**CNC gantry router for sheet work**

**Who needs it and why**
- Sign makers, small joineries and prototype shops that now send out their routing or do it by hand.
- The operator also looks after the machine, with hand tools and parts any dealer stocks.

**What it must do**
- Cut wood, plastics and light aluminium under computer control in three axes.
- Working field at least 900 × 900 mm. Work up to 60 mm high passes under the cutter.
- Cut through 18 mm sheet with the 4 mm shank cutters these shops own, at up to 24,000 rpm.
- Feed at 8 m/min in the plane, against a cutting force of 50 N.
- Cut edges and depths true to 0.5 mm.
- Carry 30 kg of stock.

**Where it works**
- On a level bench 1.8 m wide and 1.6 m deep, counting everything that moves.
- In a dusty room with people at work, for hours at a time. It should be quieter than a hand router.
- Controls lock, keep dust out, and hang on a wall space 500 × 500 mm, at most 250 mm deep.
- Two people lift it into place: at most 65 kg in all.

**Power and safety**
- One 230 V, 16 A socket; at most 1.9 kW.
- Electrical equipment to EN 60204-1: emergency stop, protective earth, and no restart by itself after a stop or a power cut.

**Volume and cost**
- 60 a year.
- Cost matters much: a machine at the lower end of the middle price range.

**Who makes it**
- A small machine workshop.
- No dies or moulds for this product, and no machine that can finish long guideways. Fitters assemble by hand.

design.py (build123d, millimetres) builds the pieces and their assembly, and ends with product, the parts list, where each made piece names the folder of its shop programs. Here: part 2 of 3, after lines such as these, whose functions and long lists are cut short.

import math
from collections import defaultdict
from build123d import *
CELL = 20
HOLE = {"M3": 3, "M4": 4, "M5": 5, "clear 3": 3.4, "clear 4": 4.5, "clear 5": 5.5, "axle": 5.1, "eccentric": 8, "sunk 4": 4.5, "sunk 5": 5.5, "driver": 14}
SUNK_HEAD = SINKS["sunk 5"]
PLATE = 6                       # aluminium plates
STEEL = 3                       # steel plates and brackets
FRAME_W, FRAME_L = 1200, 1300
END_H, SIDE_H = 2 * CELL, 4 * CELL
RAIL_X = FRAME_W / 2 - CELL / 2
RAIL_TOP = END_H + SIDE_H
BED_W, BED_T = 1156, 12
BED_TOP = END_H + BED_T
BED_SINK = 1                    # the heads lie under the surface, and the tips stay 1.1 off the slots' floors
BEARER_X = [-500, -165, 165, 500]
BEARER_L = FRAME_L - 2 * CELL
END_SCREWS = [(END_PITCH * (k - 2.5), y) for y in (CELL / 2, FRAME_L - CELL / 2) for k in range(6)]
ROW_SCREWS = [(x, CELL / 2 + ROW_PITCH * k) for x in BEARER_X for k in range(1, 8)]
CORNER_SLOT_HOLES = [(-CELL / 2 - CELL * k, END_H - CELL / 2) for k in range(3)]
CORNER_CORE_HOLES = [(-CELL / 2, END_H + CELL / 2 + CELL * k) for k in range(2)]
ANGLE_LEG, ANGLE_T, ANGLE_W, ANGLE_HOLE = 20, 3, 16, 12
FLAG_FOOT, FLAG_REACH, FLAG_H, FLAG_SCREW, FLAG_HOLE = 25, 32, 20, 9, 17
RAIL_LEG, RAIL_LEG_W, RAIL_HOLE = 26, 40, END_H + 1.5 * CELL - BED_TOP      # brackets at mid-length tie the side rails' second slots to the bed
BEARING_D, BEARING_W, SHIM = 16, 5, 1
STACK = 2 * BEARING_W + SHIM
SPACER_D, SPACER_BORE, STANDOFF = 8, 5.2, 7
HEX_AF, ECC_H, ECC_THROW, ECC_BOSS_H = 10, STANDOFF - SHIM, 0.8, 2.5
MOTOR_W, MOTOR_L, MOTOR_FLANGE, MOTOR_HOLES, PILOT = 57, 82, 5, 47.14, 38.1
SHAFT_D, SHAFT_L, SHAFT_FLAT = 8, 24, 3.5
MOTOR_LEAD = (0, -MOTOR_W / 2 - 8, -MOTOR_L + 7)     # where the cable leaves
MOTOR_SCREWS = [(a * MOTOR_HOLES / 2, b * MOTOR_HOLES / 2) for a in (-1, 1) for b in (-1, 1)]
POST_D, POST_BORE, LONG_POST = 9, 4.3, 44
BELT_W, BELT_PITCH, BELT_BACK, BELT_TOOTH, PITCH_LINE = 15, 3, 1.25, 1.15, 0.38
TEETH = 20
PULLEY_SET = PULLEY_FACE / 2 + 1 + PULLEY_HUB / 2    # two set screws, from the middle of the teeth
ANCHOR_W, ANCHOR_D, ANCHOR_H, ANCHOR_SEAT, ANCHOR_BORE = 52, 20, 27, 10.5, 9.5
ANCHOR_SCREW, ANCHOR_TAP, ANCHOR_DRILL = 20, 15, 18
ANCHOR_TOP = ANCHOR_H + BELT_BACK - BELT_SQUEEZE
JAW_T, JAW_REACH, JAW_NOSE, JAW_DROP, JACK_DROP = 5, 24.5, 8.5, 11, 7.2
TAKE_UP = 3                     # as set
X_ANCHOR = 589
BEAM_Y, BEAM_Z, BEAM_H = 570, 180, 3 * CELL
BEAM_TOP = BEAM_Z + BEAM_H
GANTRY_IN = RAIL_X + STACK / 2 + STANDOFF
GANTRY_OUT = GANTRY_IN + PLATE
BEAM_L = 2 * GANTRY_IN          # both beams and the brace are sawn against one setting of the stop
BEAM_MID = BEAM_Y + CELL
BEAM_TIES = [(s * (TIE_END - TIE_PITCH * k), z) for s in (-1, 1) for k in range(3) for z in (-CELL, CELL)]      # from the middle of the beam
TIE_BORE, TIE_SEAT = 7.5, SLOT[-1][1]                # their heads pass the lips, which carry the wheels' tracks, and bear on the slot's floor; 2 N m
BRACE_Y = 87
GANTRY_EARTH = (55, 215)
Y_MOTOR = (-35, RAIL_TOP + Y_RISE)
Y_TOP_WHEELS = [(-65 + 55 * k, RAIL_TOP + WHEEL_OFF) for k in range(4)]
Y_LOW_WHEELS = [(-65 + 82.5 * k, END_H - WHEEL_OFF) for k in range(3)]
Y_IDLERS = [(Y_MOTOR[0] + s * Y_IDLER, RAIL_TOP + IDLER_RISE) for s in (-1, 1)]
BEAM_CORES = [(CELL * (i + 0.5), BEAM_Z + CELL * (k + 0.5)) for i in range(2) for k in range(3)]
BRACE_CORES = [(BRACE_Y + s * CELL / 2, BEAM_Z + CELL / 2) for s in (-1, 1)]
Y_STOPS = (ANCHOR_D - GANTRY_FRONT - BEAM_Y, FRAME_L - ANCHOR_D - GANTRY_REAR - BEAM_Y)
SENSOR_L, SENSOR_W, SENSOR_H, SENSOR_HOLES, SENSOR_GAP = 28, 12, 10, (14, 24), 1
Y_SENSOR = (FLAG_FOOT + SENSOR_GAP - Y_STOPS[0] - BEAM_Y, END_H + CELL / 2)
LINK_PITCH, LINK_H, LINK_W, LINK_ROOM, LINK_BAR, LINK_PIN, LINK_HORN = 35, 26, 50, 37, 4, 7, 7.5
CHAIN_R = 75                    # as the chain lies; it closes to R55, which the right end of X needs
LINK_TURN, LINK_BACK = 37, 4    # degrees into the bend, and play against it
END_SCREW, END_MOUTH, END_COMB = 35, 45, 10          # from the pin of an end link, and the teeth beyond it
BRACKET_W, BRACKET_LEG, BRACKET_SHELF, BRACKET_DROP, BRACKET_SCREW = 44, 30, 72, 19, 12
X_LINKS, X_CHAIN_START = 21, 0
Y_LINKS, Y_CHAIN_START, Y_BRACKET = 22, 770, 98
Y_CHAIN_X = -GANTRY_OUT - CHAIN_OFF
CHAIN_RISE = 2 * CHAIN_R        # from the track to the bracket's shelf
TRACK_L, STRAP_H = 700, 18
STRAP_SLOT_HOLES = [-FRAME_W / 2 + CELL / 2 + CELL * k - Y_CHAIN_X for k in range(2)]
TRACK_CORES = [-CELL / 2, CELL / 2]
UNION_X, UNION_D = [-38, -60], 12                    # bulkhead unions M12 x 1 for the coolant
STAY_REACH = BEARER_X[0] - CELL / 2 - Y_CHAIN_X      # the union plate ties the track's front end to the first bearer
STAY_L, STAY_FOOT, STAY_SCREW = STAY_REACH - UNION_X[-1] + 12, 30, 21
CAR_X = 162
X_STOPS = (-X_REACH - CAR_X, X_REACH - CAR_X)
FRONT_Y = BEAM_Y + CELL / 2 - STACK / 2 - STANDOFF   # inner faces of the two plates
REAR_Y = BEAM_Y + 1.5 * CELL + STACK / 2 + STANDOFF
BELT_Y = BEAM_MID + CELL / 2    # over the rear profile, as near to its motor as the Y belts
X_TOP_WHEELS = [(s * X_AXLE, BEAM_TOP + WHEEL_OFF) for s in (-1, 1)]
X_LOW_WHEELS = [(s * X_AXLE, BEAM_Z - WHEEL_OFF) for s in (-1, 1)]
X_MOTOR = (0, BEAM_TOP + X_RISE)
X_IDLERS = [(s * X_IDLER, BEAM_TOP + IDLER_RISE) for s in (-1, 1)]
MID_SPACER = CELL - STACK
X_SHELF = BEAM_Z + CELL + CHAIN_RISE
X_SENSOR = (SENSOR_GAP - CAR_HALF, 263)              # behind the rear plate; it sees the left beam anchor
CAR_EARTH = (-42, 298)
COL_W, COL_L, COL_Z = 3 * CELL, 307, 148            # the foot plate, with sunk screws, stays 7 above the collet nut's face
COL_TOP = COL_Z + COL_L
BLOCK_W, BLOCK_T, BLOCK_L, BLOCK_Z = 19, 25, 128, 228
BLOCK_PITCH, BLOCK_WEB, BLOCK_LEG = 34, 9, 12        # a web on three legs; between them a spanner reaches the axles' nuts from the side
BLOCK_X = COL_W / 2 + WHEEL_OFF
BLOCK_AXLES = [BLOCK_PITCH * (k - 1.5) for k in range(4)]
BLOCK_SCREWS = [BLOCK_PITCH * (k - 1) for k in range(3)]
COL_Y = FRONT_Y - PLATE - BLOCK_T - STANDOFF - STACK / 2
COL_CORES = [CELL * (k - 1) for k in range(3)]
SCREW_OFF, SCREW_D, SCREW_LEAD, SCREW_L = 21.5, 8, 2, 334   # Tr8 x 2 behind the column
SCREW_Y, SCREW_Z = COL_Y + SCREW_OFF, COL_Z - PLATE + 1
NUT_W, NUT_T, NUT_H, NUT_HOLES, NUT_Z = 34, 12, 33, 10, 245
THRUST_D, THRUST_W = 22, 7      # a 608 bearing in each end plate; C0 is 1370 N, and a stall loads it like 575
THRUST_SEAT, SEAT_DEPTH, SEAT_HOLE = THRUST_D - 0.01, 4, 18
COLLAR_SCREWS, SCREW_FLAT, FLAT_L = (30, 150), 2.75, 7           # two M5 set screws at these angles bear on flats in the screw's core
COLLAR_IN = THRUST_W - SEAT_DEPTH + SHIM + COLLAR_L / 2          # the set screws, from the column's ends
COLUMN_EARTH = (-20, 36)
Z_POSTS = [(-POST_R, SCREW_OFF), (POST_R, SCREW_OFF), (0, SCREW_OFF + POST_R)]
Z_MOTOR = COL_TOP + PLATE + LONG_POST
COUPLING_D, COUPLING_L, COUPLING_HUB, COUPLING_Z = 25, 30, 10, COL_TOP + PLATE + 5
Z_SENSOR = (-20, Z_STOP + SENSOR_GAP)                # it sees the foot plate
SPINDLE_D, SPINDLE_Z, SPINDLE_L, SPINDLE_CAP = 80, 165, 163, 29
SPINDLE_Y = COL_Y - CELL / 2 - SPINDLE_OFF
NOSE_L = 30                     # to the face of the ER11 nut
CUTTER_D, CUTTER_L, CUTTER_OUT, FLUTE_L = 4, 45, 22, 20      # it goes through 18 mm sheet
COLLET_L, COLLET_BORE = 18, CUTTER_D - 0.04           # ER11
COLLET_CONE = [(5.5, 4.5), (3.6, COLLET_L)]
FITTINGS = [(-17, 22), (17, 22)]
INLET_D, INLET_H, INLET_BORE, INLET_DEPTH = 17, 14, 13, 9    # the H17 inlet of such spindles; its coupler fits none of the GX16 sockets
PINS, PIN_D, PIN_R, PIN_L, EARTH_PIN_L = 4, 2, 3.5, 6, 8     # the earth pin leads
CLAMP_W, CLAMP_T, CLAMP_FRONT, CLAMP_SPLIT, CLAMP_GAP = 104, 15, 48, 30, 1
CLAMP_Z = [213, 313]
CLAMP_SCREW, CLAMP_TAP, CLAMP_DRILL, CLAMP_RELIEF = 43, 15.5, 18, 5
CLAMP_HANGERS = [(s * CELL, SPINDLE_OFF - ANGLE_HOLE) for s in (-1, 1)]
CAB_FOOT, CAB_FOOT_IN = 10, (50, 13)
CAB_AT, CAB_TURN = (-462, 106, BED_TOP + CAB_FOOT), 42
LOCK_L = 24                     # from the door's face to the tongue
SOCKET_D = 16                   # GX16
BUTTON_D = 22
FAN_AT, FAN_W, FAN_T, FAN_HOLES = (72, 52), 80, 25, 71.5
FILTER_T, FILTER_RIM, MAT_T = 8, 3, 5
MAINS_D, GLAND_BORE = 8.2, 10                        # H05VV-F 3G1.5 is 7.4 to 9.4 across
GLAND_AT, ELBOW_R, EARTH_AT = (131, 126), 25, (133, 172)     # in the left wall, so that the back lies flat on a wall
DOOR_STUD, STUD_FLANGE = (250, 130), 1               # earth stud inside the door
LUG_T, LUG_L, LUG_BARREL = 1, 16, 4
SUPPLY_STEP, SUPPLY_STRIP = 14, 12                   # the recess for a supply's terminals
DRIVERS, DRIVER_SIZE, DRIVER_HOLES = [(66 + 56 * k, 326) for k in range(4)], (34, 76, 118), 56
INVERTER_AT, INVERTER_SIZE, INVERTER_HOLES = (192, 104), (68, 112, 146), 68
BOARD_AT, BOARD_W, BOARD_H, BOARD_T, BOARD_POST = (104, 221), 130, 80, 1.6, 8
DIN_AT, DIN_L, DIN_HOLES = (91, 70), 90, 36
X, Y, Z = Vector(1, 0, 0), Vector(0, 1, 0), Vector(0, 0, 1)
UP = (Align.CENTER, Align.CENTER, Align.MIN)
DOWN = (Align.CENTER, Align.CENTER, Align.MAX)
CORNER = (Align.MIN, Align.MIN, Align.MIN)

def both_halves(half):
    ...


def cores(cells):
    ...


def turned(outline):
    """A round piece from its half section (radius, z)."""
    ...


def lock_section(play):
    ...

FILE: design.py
def link_cheeks(outer, inner):
    """The cheeks of a chain link from the pin at x = 0 to the next. The chain curls toward +z; its stops, which lie between the cheeks, aren't drawn"""
    r, wall = LINK_H / 2, (LINK_W - LINK_ROOM) / 4
    with BuildPart() as cheeks:
        for pin, other, y0, y1 in ((0, LINK_PITCH, LINK_W / 2 - wall + 0.1, LINK_W / 2), (LINK_PITCH, 0, LINK_ROOM / 2, LINK_ROOM / 2 + wall - 0.1)):
            if outer if pin == 0 else inner:
                way = 1 if other else -1
                with BuildSketch(Plane.XZ.offset(y0)):
                    Polygon((pin, -r), (other - way * 3, -r), (other, 0), (other - way * LINK_HORN, r), (pin, r), align=None)
                    with Locations((pin, 0)):
                        Circle(r)
                    with Locations((other, 0)):
                        Circle(r + 0.2, mode=Mode.SUBTRACT)
                    if pin == 0:
                        Circle(LINK_PIN / 2 + 0.1, mode=Mode.SUBTRACT)
                extrude(amount=y1 - y0)
        if inner:
            with BuildSketch(Plane.XZ.offset(LINK_ROOM / 2)):
                with Locations((LINK_PITCH, 0)):
                    Circle(LINK_PIN / 2)
            extrude(amount=2 * wall - 0.5)
        with BuildSketch(Plane.XZ.offset(LINK_ROOM / 2)):
            with Locations((LINK_PITCH / 2, 0)):
                Rectangle(LINK_PITCH - LINK_H - 1, LINK_H)
        extrude(amount=2 * wall)
        mirror(about=Plane.XZ)
    return cheeks.part


def make_chain_link():
    with BuildPart() as link:
        add(link_cheeks(True, True))
        with Locations((LINK_PITCH / 2, 0, (LINK_H - LINK_BAR) / 2), (LINK_PITCH / 2, 0, (LINK_BAR - LINK_H) / 2)):
            Box(LINK_PITCH - LINK_H - 1, LINK_W, LINK_BAR)
        with Locations((LINK_PITCH / 2, 0, -LINK_H / 2)):
            Box(LINK_PITCH - 1, LINK_ROOM - 0.6, LINK_BAR / 2, align=UP)
    return link.part


def chain_end(way):
    """An end link about its pin, with a floor for two countersunk screws and a comb to tie the cables to: way = -1 lies before the first pin, 1 behind the last."""
    with BuildPart() as end:
        add(Pos(min(way, 0) * LINK_PITCH, 0, 0) * link_cheeks(way > 0, way < 0))
        with Locations((way * (END_MOUTH + LINK_H / 2 + 0.5) / 2, 0, way * (LINK_H - LINK_BAR) / 2)):
            Box(END_MOUTH - LINK_H / 2 - 0.5, LINK_W, LINK_BAR)
        with Locations(*[(way * (END_MOUTH + LINK_PITCH / 2) / 2, s * (LINK_W + LINK_ROOM) / 4, 0) for s in (-1, 1)]):
            Box(END_MOUTH - LINK_PITCH / 2, (LINK_W - LINK_ROOM) / 2, LINK_H)
        with Locations((way * (END_MOUTH + END_COMB / 2), 0, way * (LINK_H - LINK_BAR) / 2)):
            with GridLocations(0, LINK_ROOM / 4, 1, 4):
                Box(END_COMB, 5, LINK_BAR)
        with Locations(*[Location((way * END_SCREW, y, way * (LINK_H / 2 - LINK_BAR)), (90 + 90 * way, 0, 0)) for y in TRACK_CORES]):
            CounterSinkHole(HOLE["clear 5"] / 2, SUNK_HEAD / 2, LINK_BAR, 90)
    return end.part


def make_sensor():
    """It senses toward -x and lies on z = 0."""
    with BuildPart() as sensor:
        Box(SENSOR_L, SENSOR_W, SENSOR_H, align=(Align.MIN, Align.CENTER, Align.MIN))
        with Locations(*[(x, 0, SENSOR_H) for x in SENSOR_HOLES]):
            Hole(1.6)
    return sensor.part


def make_screw_bearing(ring):
    """A ring of a 608 bearing; the outer one carries the row of balls, which runs in the inner one's race."""
    if ring == "inner":
        return turned([(SCREW_D / 2, 0), (6.25, 0), (6.25, 1.95), (5.5, 1.95), (5.5, 5.05), (6.25, 5.05), (6.25, THRUST_W), (SCREW_D / 2, THRUST_W)])
    return turned([(THRUST_D / 2, 0), (6.45, 0), (6.45, 2), (5.55, 2), (5.55, 5), (6.45, 5), (6.45, THRUST_W), (THRUST_D / 2, THRUST_W)])


def make_lead_screw():
    """Cut to length, with flats for the collars' set screws. Tr8 x 2, DIN 103, at its major diameter"""
    with BuildPart() as screw:
        Cylinder(SCREW_D / 2, SCREW_L, align=UP)
        chamfer(screw.edges().filter_by(GeomType.CIRCLE), 0.8)
        with Locations(*[Location((0, 0, z - SCREW_Z), angle) * Pos(SCREW_FLAT + SCREW_D / 2, 0, 0) for z in (COL_Z + COLLAR_IN, COL_TOP - COLLAR_IN) for angle in COLLAR_SCREWS]):
            Box(SCREW_D, SCREW_D, FLAT_L, mode=Mode.SUBTRACT)
    return screw.part


def make_lead_nut():
    """Anti-backlash block about the screw's axis z, with a sprung tongue on top."""
    with BuildPart() as nut:
        with Locations((0, 0, 6)):
            Box(NUT_W, NUT_T, NUT_H)
        with Locations((5, 0, 13)):
            Box(NUT_W - 8, NUT_T, 3, mode=Mode.SUBTRACT)
        Hole(SCREW_D / 2 + 0.03)
        with Locations(*[Location((s * NUT_HOLES, 0, 0), (90, 0, 0)) for s in (-1, 1)]):
            Hole(HOLE["M5"] / 2)
    return nut.part


def make_coupling_hub():
    with BuildPart() as hub:
        Cylinder(COUPLING_D / 2, COUPLING_HUB, align=UP)
        with Locations(Location((0, 0, COUPLING_HUB), -30), Location((0, 0, COUPLING_HUB), 150)):
            Cylinder(COUPLING_D / 2, COUPLING_L - 2 * COUPLING_HUB - 1, 60, align=(Align.NONE, Align.NONE, Align.MIN))
        with Locations((0, 0, COUPLING_HUB)):
            Cylinder(6.5, COUPLING_L, align=UP, mode=Mode.SUBTRACT)
        Hole(SHAFT_D / 2 + 0.01)
        with Locations(Location((0, 0, COUPLING_HUB / 2), (0, 90, 0))):
            Cylinder(HOLE["M4"] / 2, COUPLING_D, align=UP, mode=Mode.SUBTRACT)
    return hub.part


def make_coupling_spider():
    height = COUPLING_L - 2 * COUPLING_HUB
    with BuildPart() as spider:
        Cylinder(6.4, height, align=UP)
        with Locations(*[Location((0, 0, 0), 30 + 90 * k) for k in range(4)]):
            Cylinder(COUPLING_D / 2, height, 30, align=(Align.NONE, Align.NONE, Align.MIN))
        Hole(SHAFT_D / 2 + 0.3)
    return spider.part


def make_spindle():
    """The jacket from its lower edge z = 0: nose cover, bearing necks, room of the rotor, water gallery."""
    r = SPINDLE_D / 2
    with BuildPart() as body:
        add(turned([(8.55, -6), (22, -6), (25, 0), (r - 1, 0), (r, 1), (r, SPINDLE_L), (8.55, SPINDLE_L), (8.55, 140), (17.5, 140), (17.5, 45), (8.55, 45)]))
        add(turned([(33, 30), (37, 30), (37, 150), (33, 150)]), mode=Mode.SUBTRACT)
        with Locations(*[Location((0, 0, SPINDLE_L), math.degrees(math.atan2(y, x))) * Pos(35, 0, 0) for x, y in FITTINGS]):
            Hole(1.9, 15)
    return body.part


def make_spindle_cap():
    r = SPINDLE_D / 2
    with BuildPart() as cap:
        Cylinder(r, SPINDLE_CAP, align=UP)
        fillet(cap.edges().group_by(Axis.Z)[-1], 4)
        with Locations((0, 0, SPINDLE_CAP)):
            Cylinder(16, 3, align=UP)
            Cylinder(INLET_D / 2, INLET_H, align=UP)
        with Locations((0, 0, SPINDLE_CAP + INLET_H - INLET_DEPTH)):
            Cylinder(INLET_BORE / 2, INLET_DEPTH, align=UP, mode=Mode.SUBTRACT)
            with PolarLocations(PIN_R, PINS):
                Cylinder(PIN_D / 2, PIN_L, align=UP)
            with Locations((PIN_R, 0)):
                Cylinder(PIN_D / 2, EARTH_PIN_L, align=UP)
        for x, y in FITTINGS:
            with Locations((x, y, SPINDLE_CAP)):
                Cylinder(4, 16, align=UP)
            with BuildSketch(Plane.XY.offset(SPINDLE_CAP), Plane.XY.offset(SPINDLE_CAP + 12)):
                with Locations((x, y)):
                    RegularPolygon(5.5, 6, major_radius=False)
            extrude(amount=8 - 1)
            with Locations((x, y, SPINDLE_CAP + 20)):
                Hole(2, SPINDLE_CAP + 20)
            with Locations(Location((0, 0, 0), math.degrees(math.atan2(y, x))) * Pos(31.5, 0, 0)):
                Box(11, 4, 4, align=UP, mode=Mode.SUBTRACT)
    return cap.part


def make_spindle_shaft():
    """Shaft with cage rotor; its nose has the 16 degree cone and the M14 x 0.75 thread of ER11, DIN 6499."""
    (wide, mouth), (narrow, end) = COLLET_CONE
    return turned([(wide, mouth - NOSE_L), (7, mouth - NOSE_L), (7, -13), (8.5, -13), (8.5, 45.2), (17, 45.2), (17, 139.8),
                   (8.5, 139.8), (8.5, SPINDLE_L - 3), (0, SPINDLE_L - 3), (0, -4), (narrow, -4), (narrow, end - NOSE_L)])


def make_collet():
    """Slit from both ends in turn, and drawn a little closer than the cutter's shank."""
    with BuildPart() as collet:
        add(turned([(COLLET_BORE / 2, 0), (4, 0), (4, 2), (5.5, 2.9), *COLLET_CONE, (COLLET_BORE / 2, COLLET_L)]))
        for angle, z in ((0, -3), (90, 3)):
            with Locations(Location((0, 0, z), angle)):
                Box(12, 0.4, COLLET_L, align=UP, mode=Mode.SUBTRACT)
    return collet.part


def make_collet_nut():
    with BuildPart() as nut:
        add(turned([(4, 0), (7.5, 0), (9.5, 2), (9.5, 14), (7, 14), (7, 2.9), (5.5, 2.9), (4, 2)]))
        with BuildSketch():
            Circle(10)
            RegularPolygon(8.5, 6, major_radius=False, mode=Mode.SUBTRACT)
        extrude(amount=8, mode=Mode.SUBTRACT)
    return nut.part


def make_cutter():
    """A straight two-flute router bit from its tip."""
    with BuildPart() as bit:
        Cylinder(CUTTER_D / 2, CUTTER_L, align=UP)
        with Locations(Location((0, 0, 0), 0) * Pos(0.6, 0, 0), Location((0, 0, 0), 180) * Pos(0.6, 0, 0)):
            Box(CUTTER_D, CUTTER_D, FLUTE_L, align=CORNER, mode=Mode.SUBTRACT)
    return bit.part


PLUG_L = 35


def make_plug(thread=SOCKET_D):
    """A keyed round cable plug on the mouth of its socket: ring nut, barrel, cable clamp."""
    r = thread / 2
    with BuildPart() as plug:
        add(turned([(0, 0), (r, 0), (r, -5), (r + 1.5, -5), (r + 1.5, 5), (r, 6), (r, 22), (5.5, 27), (5.5, PLUG_L), (0, PLUG_L)]))
        with Locations((0, 0, PLUG_L - 3.5)):
            Box(16, 6, 6)
    return plug.part


def make_spindle_coupler():
    """The live end of the spindle's cable: its female contacts lie deep in an insulating nose."""
    with BuildPart() as coupler:
        add(make_plug(INLET_D))
        Cylinder(INLET_BORE / 2 - 0.1, INLET_DEPTH - 0.5, align=DOWN)
        with PolarLocations(PIN_R, PINS):
            Cylinder(PIN_D / 2 + 0.05, INLET_DEPTH, align=DOWN, mode=Mode.SUBTRACT)
    return coupler.part


SOCKET_OUT, SOCKET_IN = 7, 12


def make_socket(thread=SOCKET_D):
    r = thread / 2
    return turned([(0, SOCKET_OUT), (r, SOCKET_OUT), (r, 1.5), (r + 1.5, 1.5), (r + 1.5, 0), (r, 0), (r, -8), (5, -8), (5, -SOCKET_IN), (0, -SOCKET_IN)])


def make_usb_socket():
    with BuildPart() as socket:
        add(make_socket())
        with Locations((0, 0, SOCKET_OUT)):
            Box(8.5, 7.8, 9, align=DOWN, mode=Mode.SUBTRACT)
    return socket.part


UNION_OUT, UNION_IN = 12, 16


def make_union():
    return turned([(2, UNION_OUT), (5.5, UNION_OUT), (5.5, 4), (8, 4), (8, 0), (UNION_D / 2, 0), (UNION_D / 2, -UNION_IN), (2, -UNION_IN)])


GLAND_HEX, GLAND_IN, GLAND_DOME = 3.5, 8, 20


def make_gland():
    """An M16 gland on the wall's outer face z = 0, with a swept elbow toward +x and a dome nut that grips the lead."""
    with BuildPart() as gland:
        with BuildSketch():
            RegularPolygon(9.5, 6, major_radius=False)
        extrude(amount=GLAND_HEX)
        Cylinder(SOCKET_D / 2, GLAND_IN, align=DOWN)
        Hole(GLAND_BORE / 2)
        with BuildSketch(Plane.XY.offset(GLAND_HEX)):
            Circle(7)
            Circle(GLAND_BORE / 2, mode=Mode.SUBTRACT)
        revolve(axis=Axis((ELBOW_R, 0, GLAND_HEX), Y), revolution_arc=90)
        with Locations(Location((ELBOW_R, 0, GLAND_HEX + ELBOW_R), (0, 90, 0))):
            add(turned([(GLAND_BORE / 2, 0), (10, 0), (10, 14), (7, GLAND_DOME), (MAINS_D / 2, GLAND_DOME), (MAINS_D / 2, 12), (GLAND_BORE / 2, 11)]))
    return gland.part


BUTTON_IN = 36


def panel_switch(head):
    """On the wall's outer face z = 0: its head outside, its contact block inside."""
    return turned(head + [(14.5, 0), (BUTTON_D / 2, 0), (BUTTON_D / 2, -12), (10, -12), (10, -BUTTON_IN), (0, -BUTTON_IN)])


def make_stop_button():
    return panel_switch([(0, 32), (12, 31), (20, 26), (20, 21), (10, 19), (10, 9), (14.5, 9)])


def make_start_button():
    return panel_switch([(0, 8), (11.5, 8), (11.5, 9), (14.5, 9)])


def make_main_switch():
    with BuildPart() as switch:
        add(panel_switch([(0, 11), (11.5, 11), (11.5, 9), (14.5, 9)]))
        with Locations((0, 0, 11)):
            Box(7, 22, 13, align=UP)
    return switch.part


def make_filter(wide, pitch):
    """A fan filter on the wall's outer face z = 0, with its mat between two grilles. The outer one clips off; it is drawn in one with the base"""
    r = wide / 2 - FILTER_RIM
    with BuildPart() as guard:
        with BuildSketch():
            RectangleRounded(wide, wide, 4)
            with GridLocations(pitch, pitch, 2, 2):
                Circle(HOLE["clear 4"] / 2, mode=Mode.SUBTRACT)
        extrude(amount=FILTER_T)
        with BuildSketch():
            Circle(r)
            with GridLocations(0, 7, 1, int(2 * r / 7)):
                Rectangle(wide, 1.5, mode=Mode.SUBTRACT)
        extrude(amount=FILTER_T, mode=Mode.SUBTRACT)
        with Locations((0, 0, FILTER_T / 2)):
            Cylinder(r + 1, MAT_T, mode=Mode.SUBTRACT)
    return guard.part


def make_mat(wide):
    with BuildPart() as mat:
        with Locations((0, 0, FILTER_T / 2)):
            Cylinder(wide / 2 - FILTER_RIM + 1, MAT_T)
    return mat.part


def make_fan():
    with BuildPart() as fan:
        with BuildSketch():
            RectangleRounded(FAN_W, FAN_W, 4)
            Circle(FAN_W / 2 - 2, mode=Mode.SUBTRACT)
            with GridLocations(FAN_HOLES, FAN_HOLES, 2, 2):
                Circle(2.2, mode=Mode.SUBTRACT)
        extrude(amount=FAN_T)
        Cylinder(16, FAN_T - 2, align=UP)
        Box(FAN_W - 2, 3, 2, align=UP)
        Box(3, FAN_W - 2, 2, align=UP)
        with PolarLocations(0, 7):
            with Locations(Location((25, 0, FAN_T / 2), (35, 0, 0))):
                Box(22, 18, 1)
    return fan.part


def make_supply(size, screws, top):
    """A caged switching supply with its base on x = 0, and a terminal strip at its top or its front end."""
    thick, (y0, y1), (z0, z1) = size
    with BuildPart() as supply:
        with Locations((-thick, y0, z0)):
            Box(thick, y1 - y0, z1 - z0, align=CORNER)
        with Locations((-thick, y0 + 4, z1 - SUPPLY_STRIP) if top else (-thick, y0, z0 + 4)):
            Box(SUPPLY_STEP, *((y1 - y0 - 8, SUPPLY_STRIP) if top else (SUPPLY_STRIP, z1 - z0 - 8)), align=CORNER, mode=Mode.SUBTRACT)
        with BuildSketch(Plane.YZ.offset(-thick)):
            with Locations(((y0 + y1) / 2, (z0 + z1) / 2)):
                with GridLocations(0, 7, 1, 6):
                    Rectangle((y1 - y0) / 2, 3)
        extrude(amount=1, mode=Mode.SUBTRACT)
        with Locations(*[Location((0, y, z), (0, 90, 0)) for y, z in screws]):
            Hole(HOLE["M4"] / 2, 7)
    return supply.part


def make_driver():
    """A stepper driver on edge; it stands on z = 0 with its terminals on top."""
    wide, deep, high = DRIVER_SIZE
    with BuildPart() as driver:
        Box(wide, high, 3, align=UP)
        Box(wide, high - 20, deep - 10, align=UP)
        with Locations((6, -19, deep - 10), (6, 28, deep - 10)):
            Box(10, 34, 10, align=UP)
        with Locations(*[(-wide / 2, 0, 12 + 8 * k) for k in range(7)]):
            Box(16, high, 5, mode=Mode.SUBTRACT)
        with Locations((0, -DRIVER_HOLES, 3), (0, DRIVER_HOLES, 3)):
            Hole(HOLE["clear 4"] / 2, 3)
    return driver.part


def make_inverter():
    """It stands on z = 0: heat sink, case, keypad with knob, and a lower step for the terminals."""
    wide, deep, high = INVERTER_SIZE
    with BuildPart() as inverter:
        Box(wide, high, 3, align=UP)
        Box(wide, high - 22, deep - 42, align=UP)
        with Locations((0, 17, 0)):
            Box(wide, high - 56, deep - 10, align=UP)
            Box(wide - 18, high - 80, deep - 7, align=UP)
            Cylinder(7, deep, align=UP)
        with Locations(*[(8 * (k - 3), 0, 20) for k in range(7)]):
            Box(5, high, 28, mode=Mode.SUBTRACT)
        with Locations((0, -INVERTER_HOLES, 3), (0, INVERTER_HOLES, 3)):
            Hole(HOLE["clear 4"] / 2, 3)
    return inverter.part


DIN_W, DIN_H, MODULE_STEP = 35, 7.5, 52      # top-hat rail to EN 60715, and the terminals of its modules


def make_din_rail():
    with BuildPart() as rail:
        with BuildSketch(Plane.YZ):
            Polygon(*both_halves([(13.5, 0), (13.5, DIN_H - 1), (DIN_W / 2, DIN_H - 1), (DIN_W / 2, DIN_H), (12.5, DIN_H), (12.5, 1)]), align=None)
        extrude(amount=DIN_L / 2, both=True)
        with Locations((-DIN_HOLES, 0, 1), (DIN_HOLES, 0, 1)):
            Hole(HOLE["clear 4"] / 2)
    return rail.part


def make_module(wide, front, lever):
    """A device for the top-hat rail, with the claws that snap behind its edges."""
    half = [(DIN_W / 2, DIN_H), (DIN_W / 2, DIN_H - 1), (DIN_W / 2 - 0.6, DIN_H - 1), (DIN_W / 2, 3), (41, 3), (41, MODULE_STEP), (22.5, MODULE_STEP), (22.5, front)]
    with BuildPart() as module:
        with BuildSketch(Plane.YZ):
            Polygon(*both_halves(half), align=None)
        extrude(amount=wide / 2, both=True)
        if lever:
            with Locations((0, 5, front)):
                Box(wide - 4, 7, 9, align=UP)
    return module.part


def make_board_post():
    with BuildPart() as post:
        with BuildSketch():
            RegularPolygon(2.75, 6, major_radius=False)
        extrude(amount=BOARD_POST)
        Cylinder(HOLE["M3"] / 2, 5, align=DOWN)
        with Locations((0, 0, BOARD_POST)):
            Hole(HOLE["M3"] / 2, 6)
    return post.part


def make_lock():
    """The cam lock's barrel; z = 0 is the face of the door, and +z lies outside."""
    with BuildPart() as lock:
        extrude(lock_section(0), 0.1 - LOCK_L)
        Cone(11.5, 10, 3, align=UP)
        Hole(6.05)
    return lock.part


def make_lock_cam():
    """Cylinder and tongue, which hangs down when open, and lies behind the middle stop when shut."""
    behind = -LOCK_L
    with BuildPart() as cam:
        with Locations((0, 0, behind)):
            Cylinder(6, 3 - behind, align=UP)
        with BuildSketch(Plane.XY.offset(behind)):
            with Locations((0, -12)):
                SlotOverall(40, 16, 90)
        extrude(amount=-2)
        with Locations((0, 0, 3)):
            Box(2, 6, 18, align=DOWN, mode=Mode.SUBTRACT)
    return cam.part


KEY_EYE = 19


def make_key():
    """From its shoulder: the blade points to -z."""
    with BuildPart() as key:
        with BuildSketch(Plane.YZ):
            Polygon((-3, 4), (-3, -18), (0, -18), (3, -15), (1.5, -12), (3, -9), (1.5, -6), (3, -3), (3, 4), align=None)
            with Locations((0, 13)):
                Circle(10)
            with Locations((0, KEY_EYE)):
                Circle(2, mode=Mode.SUBTRACT)
        extrude(amount=1, both=True)
    return key.part


RING_R = 10


def make_key_ring():
    with BuildPart() as ring:
        Torus(RING_R, 0.7)
    return ring.part


def make_earth_lug():
    """A toothed ring terminal on z = 0, with its barrel toward +x."""
    with BuildPart() as lug:
        with BuildSketch():
            Circle(4.8)
            Rectangle(LUG_L / 2 + 2, LUG_BARREL - 1, align=(Align.MIN, Align.CENTER))
            Circle(2.65, mode=Mode.SUBTRACT)
        extrude(amount=LUG_T)
        with BuildSketch(Plane.YZ.offset(LUG_L / 2)):
            with Locations((0, LUG_BARREL / 2 + 0.1)):
                Circle(LUG_BARREL / 2)
        extrude(amount=LUG_L / 2)
    return lug.part


def make_weld_stud():
    """ISO 13918 PT M5 x 12."""
    return turned([(0, 0), (3.25, 0), (3.25, STUD_FLANGE), (2.5, STUD_FLANGE), (2.5, 12), (0, 12)])


def make_foot():
    return turned([(0, 0), (10, 0), (8.4, -CAB_FOOT), (0, -CAB_FOOT)])


MAINS_PLUG_R, MAINS_PLUG_L = 18, 50


def make_mains_plug():
    """CEE 7/7, from where the lead enters."""
    with BuildPart() as plug:
        add(turned([(0, 0), (6, 0), (7, 15), (MAINS_PLUG_R, 30), (MAINS_PLUG_R, MAINS_PLUG_L), (0, MAINS_PLUG_L)]))
        with Locations((-9.5, 0, MAINS_PLUG_L), (9.5, 0, MAINS_PLUG_L)):
            Cylinder(2.4, 19, align=UP)
    return plug.part


# ---------------------------------------------------------------- where the copies stand, and how they go together

places, bodies = defaultdict(list), defaultdict(list, frame=[])
joins, joints, stops, couples, loops, bends, drives, cables = [], [], [], [], [], [], [], []
CABINET = Location(CAB_AT, CAB_TURN)


def spot(point, z=Z, x=None):
    z = Vector(z)
    return Plane(Vector(point), x or (X if abs(z.X) < 0.5 else Z.cross(z)), z).location


def put(piece, body, point, z=Z, x=None):
    """Places a copy with its own z and x along the given ways, and returns its name."""
    places[piece].append(point if isinstance(point, Location) else spot(point, z, x))
    bodies[body].append(f"{piece}-{len(places[piece])}")
    return bodies[body][-1]


def copies(piece, shape):
    return [place * shape for place in places[piece]]


def step(names, way=None, travel=60):
    names = [names] if isinstance(names, str) else list(names)
    return {"put": names, "from": list(way), "travel": travel} if way else {"put": names}


def group(name, steps):
    return {"group": name, "steps": steps}


def hinge(name, on, at, axis, **more):
    joints.append({"name": name, "type": "hinge", "on": on, "moves": name, "at": list(at), "axis": list(axis), **more})


def slot_nuts(body, points, out, along, piece="Slot nut"):
    return [put(piece, body, p, out, along) for p in points]


def screws(piece, body, points, out, grip=0):
    """Screws whose heads bear at grip over the points, with their step."""
    return step([put(piece, body, Vector(p) + out * grip, out) for p in points], out, SCREWS[piece][2] + 10)


def wheel(piece, name, body, centre, axis, runs_on):
    """A wheel or idler that turns on two bearings with a shim between their inner rings."""
    tyre = put(piece, name, centre, axis)
    rings = [[put("Wheel bearing outer", name, centre + way * SHIM / 2, way), put("Wheel bearing inner", body, centre + way * SHIM / 2, way)] for way in (axis, -axis)]
    joins.extend([outer, tyre, "press"] for outer, _ in rings)
    hinge(name, body, centre, axis)
    couples.append({"follows": name, "drive": runs_on[0], "friction": True, "between": [tyre, runs_on[1]]})
    return group(name, [step(tyre), step(rings[1], -axis, 15), step(put("Shim", body, centre - axis * SHIM / 2, axis), axis, 15), step(rings[0], axis, 15)])


def stand_off(body, faces, out, throws):
    """Plain spacers, or eccentric ones with a shim, from a plate's face to the wheels."""
    spacers = [put("Eccentric", body, p + t * ECC_THROW, out, t) if t else put("Wheel spacer", body, p, out) for p, t in zip(faces, throws)]
    return spacers, [put("Shim", body, p + out * ECC_H, out) for p, t in zip(faces, throws) if t]


def lock_nuts(body, faces, out):
    return step([put("Flange nut", body, p, out) for p in faces], out, 15)


def motor(name, body, face, shaft, across, flat):
    """A stepper with its mounting face at face; returns case, rotor, and the place and way of its lead."""
    place = spot(face, shaft, across)
    hinge(name, body, face, shaft)
    lead = (place * Pos(MOTOR_LEAD)).position, -shaft.cross(across)
    return put("Motor", body, place), put("Motor rotor", name, face, shaft, flat), lead


def belt_motor(name, body, axis, face, middle, shaft, across):
    """A stepper with its pulley on the belt's middle plane. A turn moves the axis 60 mm."""
    case, rotor, lead = motor(name, body, face, shaft, across, Z)
    pulley = put("Pulley", name, middle, shaft, Z)
    grubs = [screws("Set screw M4x5", name, [middle - shaft * PULLEY_SET], out, seat + 5) for out, seat in ((Z, SHAFT_FLAT), (shaft.cross(Z), SHAFT_D / 2))]
    drives.append({"joint": axis, "by": [case, rotor], "rated": 200, "peak": 255, "speed": 133})      # 1.9 N m at 133 rpm and 2.45 at rest, on a radius of 9.55
    return group(name, [step([case, rotor]), step(pulley, shaft, 30), *grubs]), pulley, lead


def belt_drive(name, body, axis, along, shaft, pulley, piece, under):
    loop = put(piece, body, under, Z, along)
    ratio = 360 / (TEETH * BELT_PITCH) * Z.cross(shaft).dot(along)
    couples.append({"follows": name, "drive": axis, "ratio": ratio, "between": [pulley, loop]})
    bends.append([loop, pulley])
    return loop


def sensor(body, face, out, senses):
    """A home switch with its sensing face at face; returns its steps, and the place and way of its lead."""
    switch = put("Home switch", body, face, out, -senses)
    steps = [step(switch, out, 15), screws("Cap screw M3x14", body, [face - senses * d for d in SENSOR_HOLES], out, SENSOR_H)]
    return steps, (face - senses * SENSOR_L + out * SENSOR_H / 2, -senses)


def belt_anchors(piece, body, tops, along):
    """Anchors and jaws at the ends of a belt. Returns the anchors, the steps of the slot nuts, those before the belt and those after it."""
    across, outward = along.cross(Z), (-along, along)
    anchors = [put(piece, body, p, Z, across) for p in tops]
    noses = [p + Z * ANCHOR_H + out * (ANCHOR_D / 2 + TAKE_UP) for p, out in zip(tops, outward)]
    before = [step(anchors, Z), screws("Cap screw M5x16", body, tops, Z, ANCHOR_SEAT), step([put("Belt jaw", body, p, Z, out.cross(Z)) for p, out in zip(noses, outward)], Z),
              *[screws("Set screw M4x16", body, [p - Z * JACK_DROP], out, 16 - TAKE_UP) for p, out in zip(noses, outward)],
              *[step(put("Nut M4", body, p - Z * JACK_DROP + out * JAW_NOSE, out), out, 15) for p, out in zip(noses, outward)]]
    clamps = [p + Z * ANCHOR_TOP for p in tops]
    after = [step([put("Belt clamp", body, p, Z, across) for p in clamps], Z), screws("Cap screw M5x16", body, [p + across * s * ANCHOR_SCREW for p in clamps for s in (-1, 1)], Z, STEEL)]
    return anchors, [step(slot_nuts(body, [p], Z, along), out, 30) for p, out in zip(tops, outward)], before, after


def chain_pins(links, end):
    """The pins of a drag chain as (run, height) from its first, when the last lies at run = end on the upper stretch."""
    def on_path(s, bend):
        turn = min(max((s - bend) / CHAIN_R, 0), math.pi)
        return min(s, bend) + CHAIN_R * math.sin(turn) - max(s - bend - math.pi * CHAIN_R, 0), CHAIN_R * (1 - math.cos(turn))

    bend = (links * LINK_PITCH - math.pi * CHAIN_R + end) / 2
    for _ in range(8):
        s, pins = 0, [(0, 0)]
        for _ in range(links):
            s += LINK_PITCH
            for _ in range(4):
                s += LINK_PITCH - math.dist(pins[-1], on_path(s, bend))
            pins.append(on_path(s, bend))
        bend += (end - pins[-1][0]) / 2
    return pins


def chain_turns(links, end):
    """The angle at each link's rear pin."""
    pins = chain_pins(links, end)
    headings = [0] + [math.degrees(math.atan2(b[1] - a[1] + 1e-9, b[0] - a[0])) for a, b in zip(pins, pins[1:])]
    return [b - a for a, b in zip(headings, headings[1:])]


def drag_chain(name, fixed, moving, first, along, links, end):
    """Links hinged one to the next between two bodies. Returns the slot nuts, the steps, and the stations of the cables."""
    side = Z.cross(along)
    pins = [first + along * run + Z * height for run, height in chain_pins(links, end)]
    parts, on = [put("Chain fixed end", fixed, first, Z, along)], fixed
    stations = [(fixed, first - along * END_MOUTH, along, side)]
    for k, (a, b, turn) in enumerate(zip(pins, pins[1:], chain_turns(links, end)), 1):
        link, heading = f"{name} link {k}", (b - a).normalized()
        parts.append(put("Chain link", link, a, heading.cross(side), heading))
        hinge(link, on, a, -side, range=[round(-LINK_BACK * (k > 1) - turn, 2), round(LINK_TURN - turn, 2)], limp=True)
        stations.append((link, (a + b) / 2, heading, side))
        on = link
    parts.append(put("Chain moving end", moving, pins[-1], -Z, -along))
    stations.append((moving, pins[-1] - along * END_MOUTH, -along, side))
    loops.append({"between": [on, moving], "at": list(pins[-1]), "axis": list(side)})
    low, high = ([p - along * END_SCREW + side * d - Z * LINK_H / 2 for d in TRACK_CORES] for p in (pins[0], pins[-1]))
    steps = [step(parts[0], Z), screws("Sunk screw M5x8", fixed, low, Z, LINK_BAR), *[{"put": [part], "in_place": "opened"} for part in parts[1:]], screws("Sunk screw M5x16", moving, high, Z, LINK_BAR),
             {"put": [put("Flange nut", moving, p - Z * STEEL, -Z) for p in high], "path": [list(-Z * 9.2), list(-along * 50)]}]
    return slot_nuts(fixed, low, Z, along), steps, stations


def chain_bracket(body, corner, out, way):
    """corner: the middle of the edge between the shelf's top and the leg's back; out: the way of the shelf."""
    along = Z.cross(out)
    return [step(put("Chain bracket", body, corner, along, out), way, 40), [corner - Z * BRACKET_DROP + along * s * BRACKET_SCREW for s in (-1, 1)]]


def lug(body, face, out, tail):
    """A ring terminal on a face; returns its name, and the place and way of its wire."""
    return put("Earth lug", body, face, out, tail), face + tail * LUG_L + out * LUG_BARREL / 2, tail


def earth_point(piece, body, face, out, tails):
    """Toothed ring terminals, one on the other, under a screw of their own. Returns the steps and the terminals."""
    lugs = [lug(body, face + out * LUG_T * k, out, tail.normalized()) for k, tail in enumerate(tails)]
    return [*[step(name, out, 15) for name, _, _ in lugs], screws(piece, body, [face], out, LUG_T * len(lugs))], lugs


def base(track_nuts, leads):
    """End rails, bearers, chain track and bed, with the slot nuts of all that is screwed to them."""
    ends, bearers, brackets = [], [], []
    front, rear = (Vector(Y_CHAIN_X, y, CELL / 2) for y in (FRAME_L - TRACK_L, FRAME_L))
    unions, stay = [front + X * x - Y * STEEL for x in UNION_X], front + X * STAY_REACH
    leads["hoses"] = [p + Y * UNION_IN for p in unions]
    track = group("track", [step(put("Chain track", "frame", front, Y, Z)), step(track_nuts, -Y, TRACK_L), step(put("Union plate", "frame", stay, Z, -X), -Y),
                            screws("Cap screw M5x20", "frame", [front + X * x for x in TRACK_CORES], -Y, STEEL),
                            step([put("Union", "frame", p, -Y) for p in unions], -Y, 30), step([put("Union nut", "frame", p + Y * STEEL, Y) for p in unions], Y, 30),
                            step(put("Track strap", "frame", rear, Y, X), Y), screws("Cap screw M5x20", "frame", [rear + X * x for x in TRACK_CORES], Y, STEEL)])
    for y, out in ((0, -Y), (FRAME_L, Y)):
        middle, inner = Vector(0, y, 0) - out * CELL / 2, Vector(0, y, END_H - CELL / 2) - out * CELL
        nuts = slot_nuts("frame", [(s * (FRAME_W / 2 + x), y, z) for s in (-1, 1) for x, z in CORNER_SLOT_HOLES], out, X)
        nuts += slot_nuts("frame", [(x, b, END_H) for x, b in END_SCREWS if b == middle.Y], Z, X)
        if y:
            nuts += slot_nuts("frame", [(Y_CHAIN_X + x, y, CELL / 2) for x in STRAP_SLOT_HOLES], out, X)
        corners = [(inner + X * (x - math.copysign(CELL / 2, x)), X * -math.copysign(1, x)) for x in BEARER_X]
        nuts += slot_nuts("frame", [p + way * ANGLE_HOLE for p, way in corners], -out, X)
        ends.append(group(f"end rail {len(ends) + 1}", [step(put("End rail", "frame", middle + Vector(-FRAME_W / 2, 0, END_H / 2), X, Y)), step(nuts, X, FRAME_W)]))
        brackets += [step([put("Angle bracket", "frame", p, way.cross(-out), way) for p, way in corners], Z),
                     screws("Button screw M5x8", "frame", [p + way * ANGLE_HOLE for p, way in corners], -out, ANGLE_T),
                     *[screws("Button screw M5x8", "frame", [p - out * ANGLE_HOLE for p, way in corners if way == side], side, ANGLE_T) for side in (X, -X)]]
    for k, x in enumerate(BEARER_X, 1):
        way = X * -math.copysign(1, x)
        nuts = slot_nuts("frame", [(a, y, END_H) for a, y in ROW_SCREWS if a == x], Z, Y)
        nuts += slot_nuts("frame", [Vector(x, y, END_H - CELL / 2) + way * CELL / 2 for y in (CELL + ANGLE_HOLE, FRAME_L - CELL - ANGLE_HOLE)], way, Y)
        if k == 1:
            nuts += slot_nuts("frame", [stay - Y * STAY_SCREW], -X, Y)
        bearers.append(group(f"bearer {k}", [step(put("Bed bearer", "frame", (x, FRAME_L - CELL, END_H / 2), -Y, X)), step(nuts, Y, BEARER_L)]))
    return [*ends, *bearers, step("@end rail 1"), step([f"@{b['group']}" for b in bearers], Z), step("@end rail 2", Z), *brackets,
            track, step("@track", Z), screws("Cap screw M5x8", "frame", [rear + X * x for x in STRAP_SLOT_HOLES], Y, STEEL), screws("Cap screw M5x8", "frame", [stay - Y * STAY_SCREW], -X, STEEL),
            step(put("Bed", "frame", (0, 0, END_H)), Z), screws("Sunk screw M5x16", "frame", [(x, y, BED_TOP) for x, y in END_SCREWS + ROW_SCREWS], Z, -BED_SINK)]


def gantry_side(name, out, rail, belt):
    """A side plate with seven wheels, two idlers, motor and home switch."""
    def at(place, x):
        return out * x + Vector(0, BEAM_Y + place[0], place[1])

    plate = put("Gantry plate", "gantry", at((0, 0), GANTRY_IN if out == X else GANTRY_OUT), X, Y)
    axles = Y_TOP_WHEELS + Y_LOW_WHEELS + Y_IDLERS
    wheels = [wheel("Wheel", f"{name} wheel {k}", "gantry", at(p, RAIL_X), out, ("y", rail)) for k, p in enumerate(Y_TOP_WHEELS + Y_LOW_WHEELS, 1)]
    wheels += [wheel("Idler", f"{name} idler {k}", "gantry", at(p, RAIL_X), out, ("y", belt)) for k, p in enumerate(Y_IDLERS, 1)]
    spacers, shims = stand_off("gantry", [at(p, GANTRY_IN) for p in axles], -out, [Y if p in Y_LOW_WHEELS else None for p in axles])
    drive, pulley, lead = belt_motor(f"{name} motor", "gantry", "y", at(Y_MOTOR, GANTRY_OUT), at(Y_MOTOR, RAIL_X), -out, Z.cross(-out))
    loop = belt_drive(f"{name} motor", "gantry", "y", Y, -out, pulley, "Y belt loop", at((Y_MOTOR[0], RAIL_TOP + ANCHOR_H), RAIL_X))
    switch, switch_lead = sensor("gantry", at(Y_SENSOR, GANTRY_OUT), out, -Y)
    steps = [*wheels, drive, step(plate), step(spacers, -out, 20), step(shims, -out, 20), step([f"@{w['group']}" for w in wheels], -out, 30),
             screws("Cap screw M5x35", "gantry", [at(p, RAIL_X - STACK / 2) for p in axles], -out), lock_nuts("gantry", [at(p, GANTRY_OUT) for p in axles], out),
             step(f"@{name} motor", out), screws("Cap screw M4x10", "gantry", [at((Y_MOTOR[0] + a, Y_MOTOR[1] + b), GANTRY_OUT) for a, b in MOTOR_SCREWS], out, MOTOR_FLANGE), *switch]
    return group(f"{name} side", steps), plate, loop, lead, switch_lead

def wheel_row(name, piece, side, column):
    """Four Z wheels on a block; the axles' heads lie in front, and their nuts between the block's legs."""
    face = Vector(CAR_X + side * BLOCK_X, FRONT_Y - PLATE - BLOCK_T, BLOCK_Z)
    axles = [face + Z * z for z in BLOCK_AXLES]
    block = put(piece, "carriage", face, -Y, X)
    wheels = [wheel("Wheel", f"{name} {k}", "carriage", Vector(p.X, COL_Y, p.Z), -Y, ("z", column)) for k, p in enumerate(axles, 1)]
    spacers, shims = stand_off("carriage", axles, -Y, [Z if piece == "Eccentric block" else None] * len(axles))
    return group(f"{name}s", [*wheels, step(block), step(spacers, -Y, 25), *([step(shims, -Y, 25)] if shims else []), step([f"@{w['group']}" for w in wheels], -Y, 25),
                              screws("Cap screw M5x35", "carriage", axles, -Y, STANDOFF + STACK), step([put("Flange nut", "carriage", p + Y * BLOCK_WEB, Y) for p in axles], Y, 25)])


def z_axis(column):
    """The column with its end plates, lead screw, coupling and motor. The upper collar takes up the end play.
    Returns the steps before and after the column goes in, the motor's lead and the earth terminal."""
    def on_screw(z):
        return Vector(CAR_X, SCREW_Y, z)

    screw, nut = put("Lead screw", "z motor", on_screw(SCREW_Z)), put("Lead nut", "carriage", on_screw(NUT_Z))
    couples.append({"follows": "z motor", "drive": "z", "ratio": -360 / SCREW_LEAD, "between": [screw, nut], "unit": True})
    collars, ends = {}, {}
    for piece, fixing, z, out in (("Foot plate", "Sunk screw M5x20", COL_Z, -Z), ("Top plate", "Cap screw M5x20", COL_TOP, Z)):
        plate, seat = put(piece, "column", (CAR_X, COL_Y, z)), on_screw(z) + out * SEAT_DEPTH
        rings = [put("Screw bearing outer", "column", seat, -out), put("Screw bearing inner", "z motor", seat, -out)]
        joins.append([rings[0], plate, "press"])
        collars[piece] = [step(put("Lock collar", "z motor", seat - out * THRUST_W, -out, X * -out.Z), out, 40),
                          *[screws("Set screw M5x6", "z motor", [on_screw(z) - out * COLLAR_IN], X.rotate(Axis.Z, angle), SCREW_FLAT + 6) for angle in COLLAR_SCREWS]]
        ends[piece] = [group(piece, [step(plate), step(rings, -out, 15)]), step(f"@{piece}", out, 40), screws(fixing, "column", [(CAR_X + x, COL_Y, z) for x in COL_CORES], out, PLATE)]
    before = [step(put("Nut packer", "carriage", (CAR_X, FRONT_Y - PLATE, NUT_Z), Y, X), -Y), group("lead screw", [step([screw, nut]), *collars["Foot plate"]]), step("@lead screw", -Y),
              screws("Sunk screw M5x30", "carriage", [(CAR_X + s * NUT_HOLES, FRONT_Y, NUT_Z) for s in (-1, 1)], Y)]
    bond, (earth,) = earth_point("Cap screw M5x8", "column", Vector(CAR_X + COLUMN_EARTH[0], COL_Y + COLUMN_EARTH[1], COL_TOP + PLATE), Z, [Y - X * 0.6])
    after = [*ends["Foot plate"], collars["Top plate"][0], *ends["Top plate"], *collars["Top plate"][1:], *bond]
    case, rotor, lead = motor("z motor", "column", on_screw(Z_MOTOR), -Z, (X + Y).normalized(), -Y)
    drives.append({"joint": "z", "by": [case, rotor], "rated": 450, "peak": 1150, "speed": 20})      # on half current: 0.48 N m at 600 rpm, 30 % in the nut
    low, high = on_screw(COUPLING_Z), on_screw(COUPLING_Z + COUPLING_L)
    coupling = [put("Coupling hub", "z motor", low, Z, X), put("Coupling spider", "z motor", low + Z * COUPLING_HUB, Z, X), put("Coupling hub", "z motor", high, -Z, -Y)]
    posts = [Vector(CAR_X + x, COL_Y + y, COL_TOP + PLATE) for x, y in Z_POSTS]
    after += [step(coupling, Z, 30), screws("Set screw M4x8", "z motor", [low + Z * COUPLING_HUB / 2], X, SCREW_D / 2 + 8),
              step([put("Long post", "column", p) for p in posts], Z), step([case, rotor], Z), screws("Cap screw M4x55", "column", posts, Z, LONG_POST + MOTOR_FLANGE),
              screws("Set screw M4x8", "z motor", [high - Z * COUPLING_HUB / 2], -Y, SHAFT_FLAT + 8)]
    return before, after, lead, earth


def spindle():
    """Two clamps on the column, and the spindle in them. Returns the slot nuts and the steps."""
    axis, nuts, steps, bars = Vector(CAR_X, SPINDLE_Y, 0), [], [], []
    for k, z in enumerate(CLAMP_Z, 1):
        corners = [Vector(CAR_X + x, COL_Y - CELL / 2, z + CLAMP_T) for x, _ in CLAMP_HANGERS]
        nuts += slot_nuts("column", [p + Z * ANGLE_HOLE for p in corners], -Y, Z)
        steps += [group(f"clamp {k}", [step(put("Spindle clamp", "column", axis + Z * z)), step([put("Angle bracket", "column", p, -X, -Y) for p in corners], Z, 30),
                                      screws("Button screw M5x12", "column", [p - Y * ANGLE_HOLE for p in corners], Z, ANGLE_T)]),
                  step(f"@clamp {k}", -Y), screws("Button screw M5x8", "column", [p + Z * ANGLE_HOLE for p in corners], -Y, ANGLE_T)]
        bars.append(put("Clamp bar", "column", axis + Z * z))
    low = axis + Z * SPINDLE_Z
    unit = [put("Spindle", "column", low), put("Spindle cap", "column", low + Z * SPINDLE_L), put("Spindle shaft", "spindle", low)]
    collet, nut = (put(piece, "spindle", low - Z * NOSE_L) for piece in ("Collet", "Collet nut"))
    cutter, plug = put("Cutter", "spindle", low - Z * (NOSE_L + CUTTER_OUT)), put("Spindle coupler", "column", low + Z * (SPINDLE_L + SPINDLE_CAP + INLET_H))
    joins.extend([[cutter, collet, "clamp"], *[[unit[0], bar, "clamp"] for bar in bars]])
    hinge("spindle", "column", low, -Z)
    drives.append({"joint": "spindle", "by": [unit[0], unit[2]], "rated": 0.6, "peak": 0.9, "speed": 24000 * 6})
    return nuts, steps + [step(unit, Z, 180), step(bars, -Y), screws("Cap screw M5x30", "column", [axis + Vector(s * CLAMP_SCREW, -CLAMP_FRONT, z + CLAMP_T / 2) for z in CLAMP_Z for s in (-1, 1)], -Y),
                          step(collet, -Z, 25), step(nut, -Z, 25), step(cutter, -Z, 30), step(plug, Z, 20)]


def carriage(beams, belt, column_nuts):
    """Front and rear plate round the beams, with the whole Z axis. Returns the group, the rear plate, the belt's loop and the leads."""
    def at(place, y):
        return Vector(CAR_X + place[0], y, place[1])

    column = put("Column", "column", (CAR_X, COL_Y, COL_Z), Z, Y)
    rows = [wheel_row("z left wheel", "Wheel block", -1, column), wheel_row("z right wheel", "Eccentric block", 1, column)]
    before, after, z_lead, z_earth = z_axis(column)
    z_switch, z_switch_lead = sensor("carriage", at(Z_SENSOR, FRONT_Y - PLATE), -Y, -Z)
    x_switch, x_switch_lead = sensor("carriage", at(X_SENSOR, REAR_Y + PLATE), Y, -X)
    axles = X_TOP_WHEELS + X_LOW_WHEELS
    throws = [X * -math.copysign(1, p[0]) if p in X_LOW_WHEELS else None for p in axles]
    front, rear = ([wheel("Wheel", f"x {name} wheel {k}", "carriage", at(p, BEAM_MID + y), Y, ("x", beam)) for k, p in enumerate(axles, 1)] for name, y, beam in zip(("front", "rear"), cores(2), beams))
    front_spacers, front_shims = stand_off("carriage", [at(p, FRONT_Y) for p in axles], Y, throws)
    rear_spacers, rear_shims = stand_off("carriage", [at(p, REAR_Y) for p in axles], -Y, throws)
    idlers = [wheel("Idler", f"x idler {k}", "carriage", at(p, BELT_Y), Y, ("x", belt)) for k, p in enumerate(X_IDLERS, 1)]
    drive, pulley, x_lead = belt_motor("x motor", "carriage", "x", at(X_MOTOR, REAR_Y + PLATE), at(X_MOTOR, BELT_Y), -Y, -Z)
    loop = belt_drive("x motor", "carriage", "x", X, -Y, pulley, "X belt loop", at((0, BEAM_TOP + ANCHOR_H), BELT_Y))
    bracket, bracket_screws = chain_bracket("carriage", at((0, X_SHELF), REAR_Y - STEEL), Y, Z)
    rear_plate = put("Rear plate", "carriage", at((0, 0), REAR_Y + PLATE), -Y, X)
    bond, earths = earth_point("Cap screw M5x8", "carriage", at(CAR_EARTH, REAR_Y + PLATE), Y, [Z, Z - X * 1.5])
    back = group("rear plate", [*idlers, drive, step(rear_plate), step([put("Wheel spacer", "carriage", at(p, REAR_Y), -Y) for p in X_IDLERS], -Y, 25), step([f"@{w['group']}" for w in idlers], -Y, 25),
                                screws("Cap screw M5x35", "carriage", [at(p, BELT_Y - STACK / 2) for p in X_IDLERS], -Y), lock_nuts("carriage", [at(p, REAR_Y + PLATE) for p in X_IDLERS], Y), *bond,
                                step("@x motor", Y), screws("Cap screw M4x10", "carriage", [at((a, X_MOTOR[1] + b), REAR_Y + PLATE) for a, b in MOTOR_SCREWS], Y, MOTOR_FLANGE),
                                bracket, screws("Cap screw M4x8", "carriage", bracket_screws, -Y)])
    top, low = ([at(p, FRONT_Y - PLATE) for p in row] for row in (X_TOP_WHEELS, X_LOW_WHEELS))      # large washers span the eccentrics' holes
    steps = [*rows, *front, *rear, back, step(put("Front plate", "carriage", at((0, 0), FRONT_Y), -Y, X)), *z_switch,
             step([put("Washer", "carriage", p, -Y) for p in top] + [put("Large washer", "carriage", p, -Y) for p in low], -Y, 15),
             screws("Cap screw M5x70", "carriage", top, -Y, 1), screws("Cap screw M5x70", "carriage", low, -Y, 1.2), step([f"@{r['group']}" for r in rows], -Y),
             screws("Cap screw M5x30", "carriage", [at((s * BLOCK_X, BLOCK_Z + z), FRONT_Y - PLATE) for s in (-1, 1) for z in BLOCK_SCREWS], -Y, BLOCK_T), *before,
             step(front_spacers, Y, 70), step(front_shims, Y, 70), step([f"@{w['group']}" for w in front], Y, 70),
             step([put("Middle spacer", "carriage", at(p, BEAM_MID - MID_SPACER / 2), Y) for p in axles], Y, 55), step([f"@{w['group']}" for w in rear], Y, 45),
             step(rear_shims, Y, 35), step(rear_spacers, Y, 35), step("@rear plate", Y), lock_nuts("carriage", [at(p, REAR_Y + PLATE) for p in axles], Y), *x_switch,
             group("column", [step(column), step(column_nuts, Z, COL_L)]), step("@column", Z, 200), *after]
    return group("carriage", steps), rear_plate, loop, {"x": x_lead, "z": z_lead, "x home": x_switch_lead, "z home": z_switch_lead, "carriage earth": earths, "column earth": z_earth}


def machine():
    """The router without its cabinet. Returns the order of assembly, the stations of both chains, and the leads of motors and switches."""
    beams = [put(piece, "gantry", (-GANTRY_IN, BEAM_MID + y, BEAM_Z + BEAM_H / 2), X, Y) for piece, y in zip(("Front beam", "Rear beam"), cores(2))]
    ties = [Vector(x, BEAM_Y, BEAM_Z + BEAM_H / 2 + z) for x, z in BEAM_TIES]
    x_belt = put("X belt", "gantry", (0, BELT_Y, BEAM_TOP + ANCHOR_H))
    clamp_nuts, spindle_steps = spindle()
    car, rear_plate, x_loop, leads = carriage(beams, x_belt, clamp_nuts)
    anchors, beam_nuts, x_before, x_after = belt_anchors("Beam anchor", "gantry", [Vector(s * X_ANCHOR, BELT_Y, BEAM_TOP) for s in (-1, 1)], X)
    stops.extend({"joint": "x", "at": at, "between": [rear_plate, anchor]} for at, anchor in zip(X_STOPS, anchors))
    brace_nuts, x_chain, x_stations = drag_chain("x", "gantry", "carriage", Vector(X_CHAIN_START, BEAM_Y + BRACE_Y, BEAM_Z + CELL + LINK_H / 2), X, X_LINKS, X_CHAIN_END)
    track_nuts, y_chain, y_stations = drag_chain("y", "frame", "gantry", Vector(Y_CHAIN_X, Y_CHAIN_START, CELL + LINK_H / 2), Y, Y_LINKS, Y_CHAIN_END)
    gantry = [car, group("brace", [step(put("Brace", "gantry", (-GANTRY_IN, BEAM_Y + BRACE_Y, BEAM_Z + CELL / 2), X, Z)), step(brace_nuts, -X, BEAM_L)]),
              step(beams[1]), step(slot_nuts("gantry", [p + Y * CELL for p in ties], -Y, X, "Slot nut M4"), X, BEAM_L), step(beams[0], -Y), screws("Cap screw M4x18", "gantry", ties, -Y, -TIE_SEAT),
              step("@carriage", X, 600), *beam_nuts]
    corners, belts = [], [*x_before, {"put": [x_belt], "in_place": "threaded"}, {"put": [x_loop], "in_place": "threaded"}, *x_after]
    for name, out in (("left", -X), ("right", X)):
        rail = put("Side rail", "frame", out * RAIL_X + Vector(0, FRAME_L, END_H + SIDE_H / 2), -Y, X)
        belt = put("Y belt", "frame", out * RAIL_X + Vector(0, FRAME_L / 2, RAIL_TOP + ANCHOR_H), Z, Y)
        side, side_plate, loop, leads[f"y {name}"], leads[f"y {name} home"] = gantry_side(name, out, rail, belt)
        anchors, nuts, before, after = belt_anchors("Rail anchor", "frame", [out * RAIL_X + Vector(0, y, RAIL_TOP) for y in (ANCHOR_D / 2, FRAME_L - ANCHOR_D / 2)], Y)
        stops.extend({"joint": "y", "at": at, "between": [side_plate, anchor]} for at, anchor in zip(Y_STOPS, anchors))
        flag = out * FRAME_W / 2 + Vector(0, FLAG_SCREW, Y_SENSOR[1])
        heel = out * (RAIL_X - CELL / 2) + Vector(0, FRAME_L / 2, BED_TOP)
        gantry += [side, step(f"@{name} side", out), *([step("@brace", Y)] if name == "left" else []),
                   screws("Cap screw M5x20", "gantry", [out * GANTRY_OUT + Vector(0, BEAM_Y + y, z) for y, z in BEAM_CORES + BRACE_CORES], out),
                   step(rail, -Y, 1400), *nuts, step(slot_nuts("frame", [flag], out, Y), -Y, 30),
                   step(slot_nuts("frame", [heel + Z * RAIL_HOLE], -out, Y), -Y, FRAME_L / 2 + 50)]
        for y, face in ((0, -Y), (FRAME_L, Y)):
            def at(place):
                return out * (FRAME_W / 2 + place[0]) + Vector(0, y, place[1])

            plate = put("Corner plate", "frame", at((0, 0)) + face * (0 if out.cross(Z) == face else STEEL), out.cross(Z), out)
            corners += [step(plate, face), screws("Cap screw M5x8", "frame", map(at, CORNER_SLOT_HOLES), face, STEEL),
                        step([put("Large washer", "frame", at(p) + face * STEEL, face) for p in CORNER_CORE_HOLES], face, 15),
                        screws("Cap screw M5x20", "frame", map(at, CORNER_CORE_HOLES), face, STEEL + 1.2)]
        corners += [step(put("Switch flag", "frame", flag + Y * (FLAG_FOOT - FLAG_SCREW), out.cross(-Y), out), out), screws("Cap screw M5x8", "frame", [flag], out, STEEL)]
        corners += [step(put("Rail bracket", "frame", heel, Z.cross(out), -out), -out), screws("Cap screw M5x8", "frame", [heel + Z * RAIL_HOLE], -out, STEEL),
                    screws("Cap screw M5x30", "frame", [heel - out * RAIL_HOLE], Z, STEEL), lock_nuts("frame", [heel - out * RAIL_HOLE - Z * BED_T], -Z)]
        belts += [*before, {"put": [belt], "in_place": "threaded"}, {"put": [loop], "in_place": "threaded"}, *after]
    bracket, bracket_screws = chain_bracket("gantry", Vector(-GANTRY_OUT, BEAM_Y + Y_BRACKET, CELL + CHAIN_RISE), -X, -X)
    frame_bond, (leads["frame earth"],) = earth_point("Cap screw M5x16", "frame", Vector(-RAIL_X, FRAME_L, END_H + 2.5 * CELL), Y, [-X])      # a bare thread in the left rail's third core
    gantry_bond, leads["gantry earth"] = earth_point("Cap screw M5x8", "gantry", Vector(-GANTRY_OUT, BEAM_Y + GANTRY_EARTH[0], GANTRY_EARTH[1]), -X, [-Z, Z + Y * 0.5])
    order = [*base(track_nuts, leads), group("gantry", gantry), step("@gantry", Z, 200), *corners, *frame_bond, *gantry_bond,
              *belts, *spindle_steps, bracket, screws("Cap screw M4x8", "gantry", bracket_screws, -X, STEEL), *y_chain, *x_chain]
    return order, y_stations, x_stations, leads


X_CHAIN_END = CAR_X + END_SCREW - X_CHAIN_START
Y_CHAIN_END = BEAM_Y + Y_BRACKET + END_SCREW - Y_CHAIN_START
U, V = X.rotate(Axis.Z, CAB_TURN), Y.rotate(Axis.Z, CAB_TURN)      # the cabinet's right and back


def cab(x, y, z):
    return Vector(CAB_AT) + U * x + V * y + Z * z
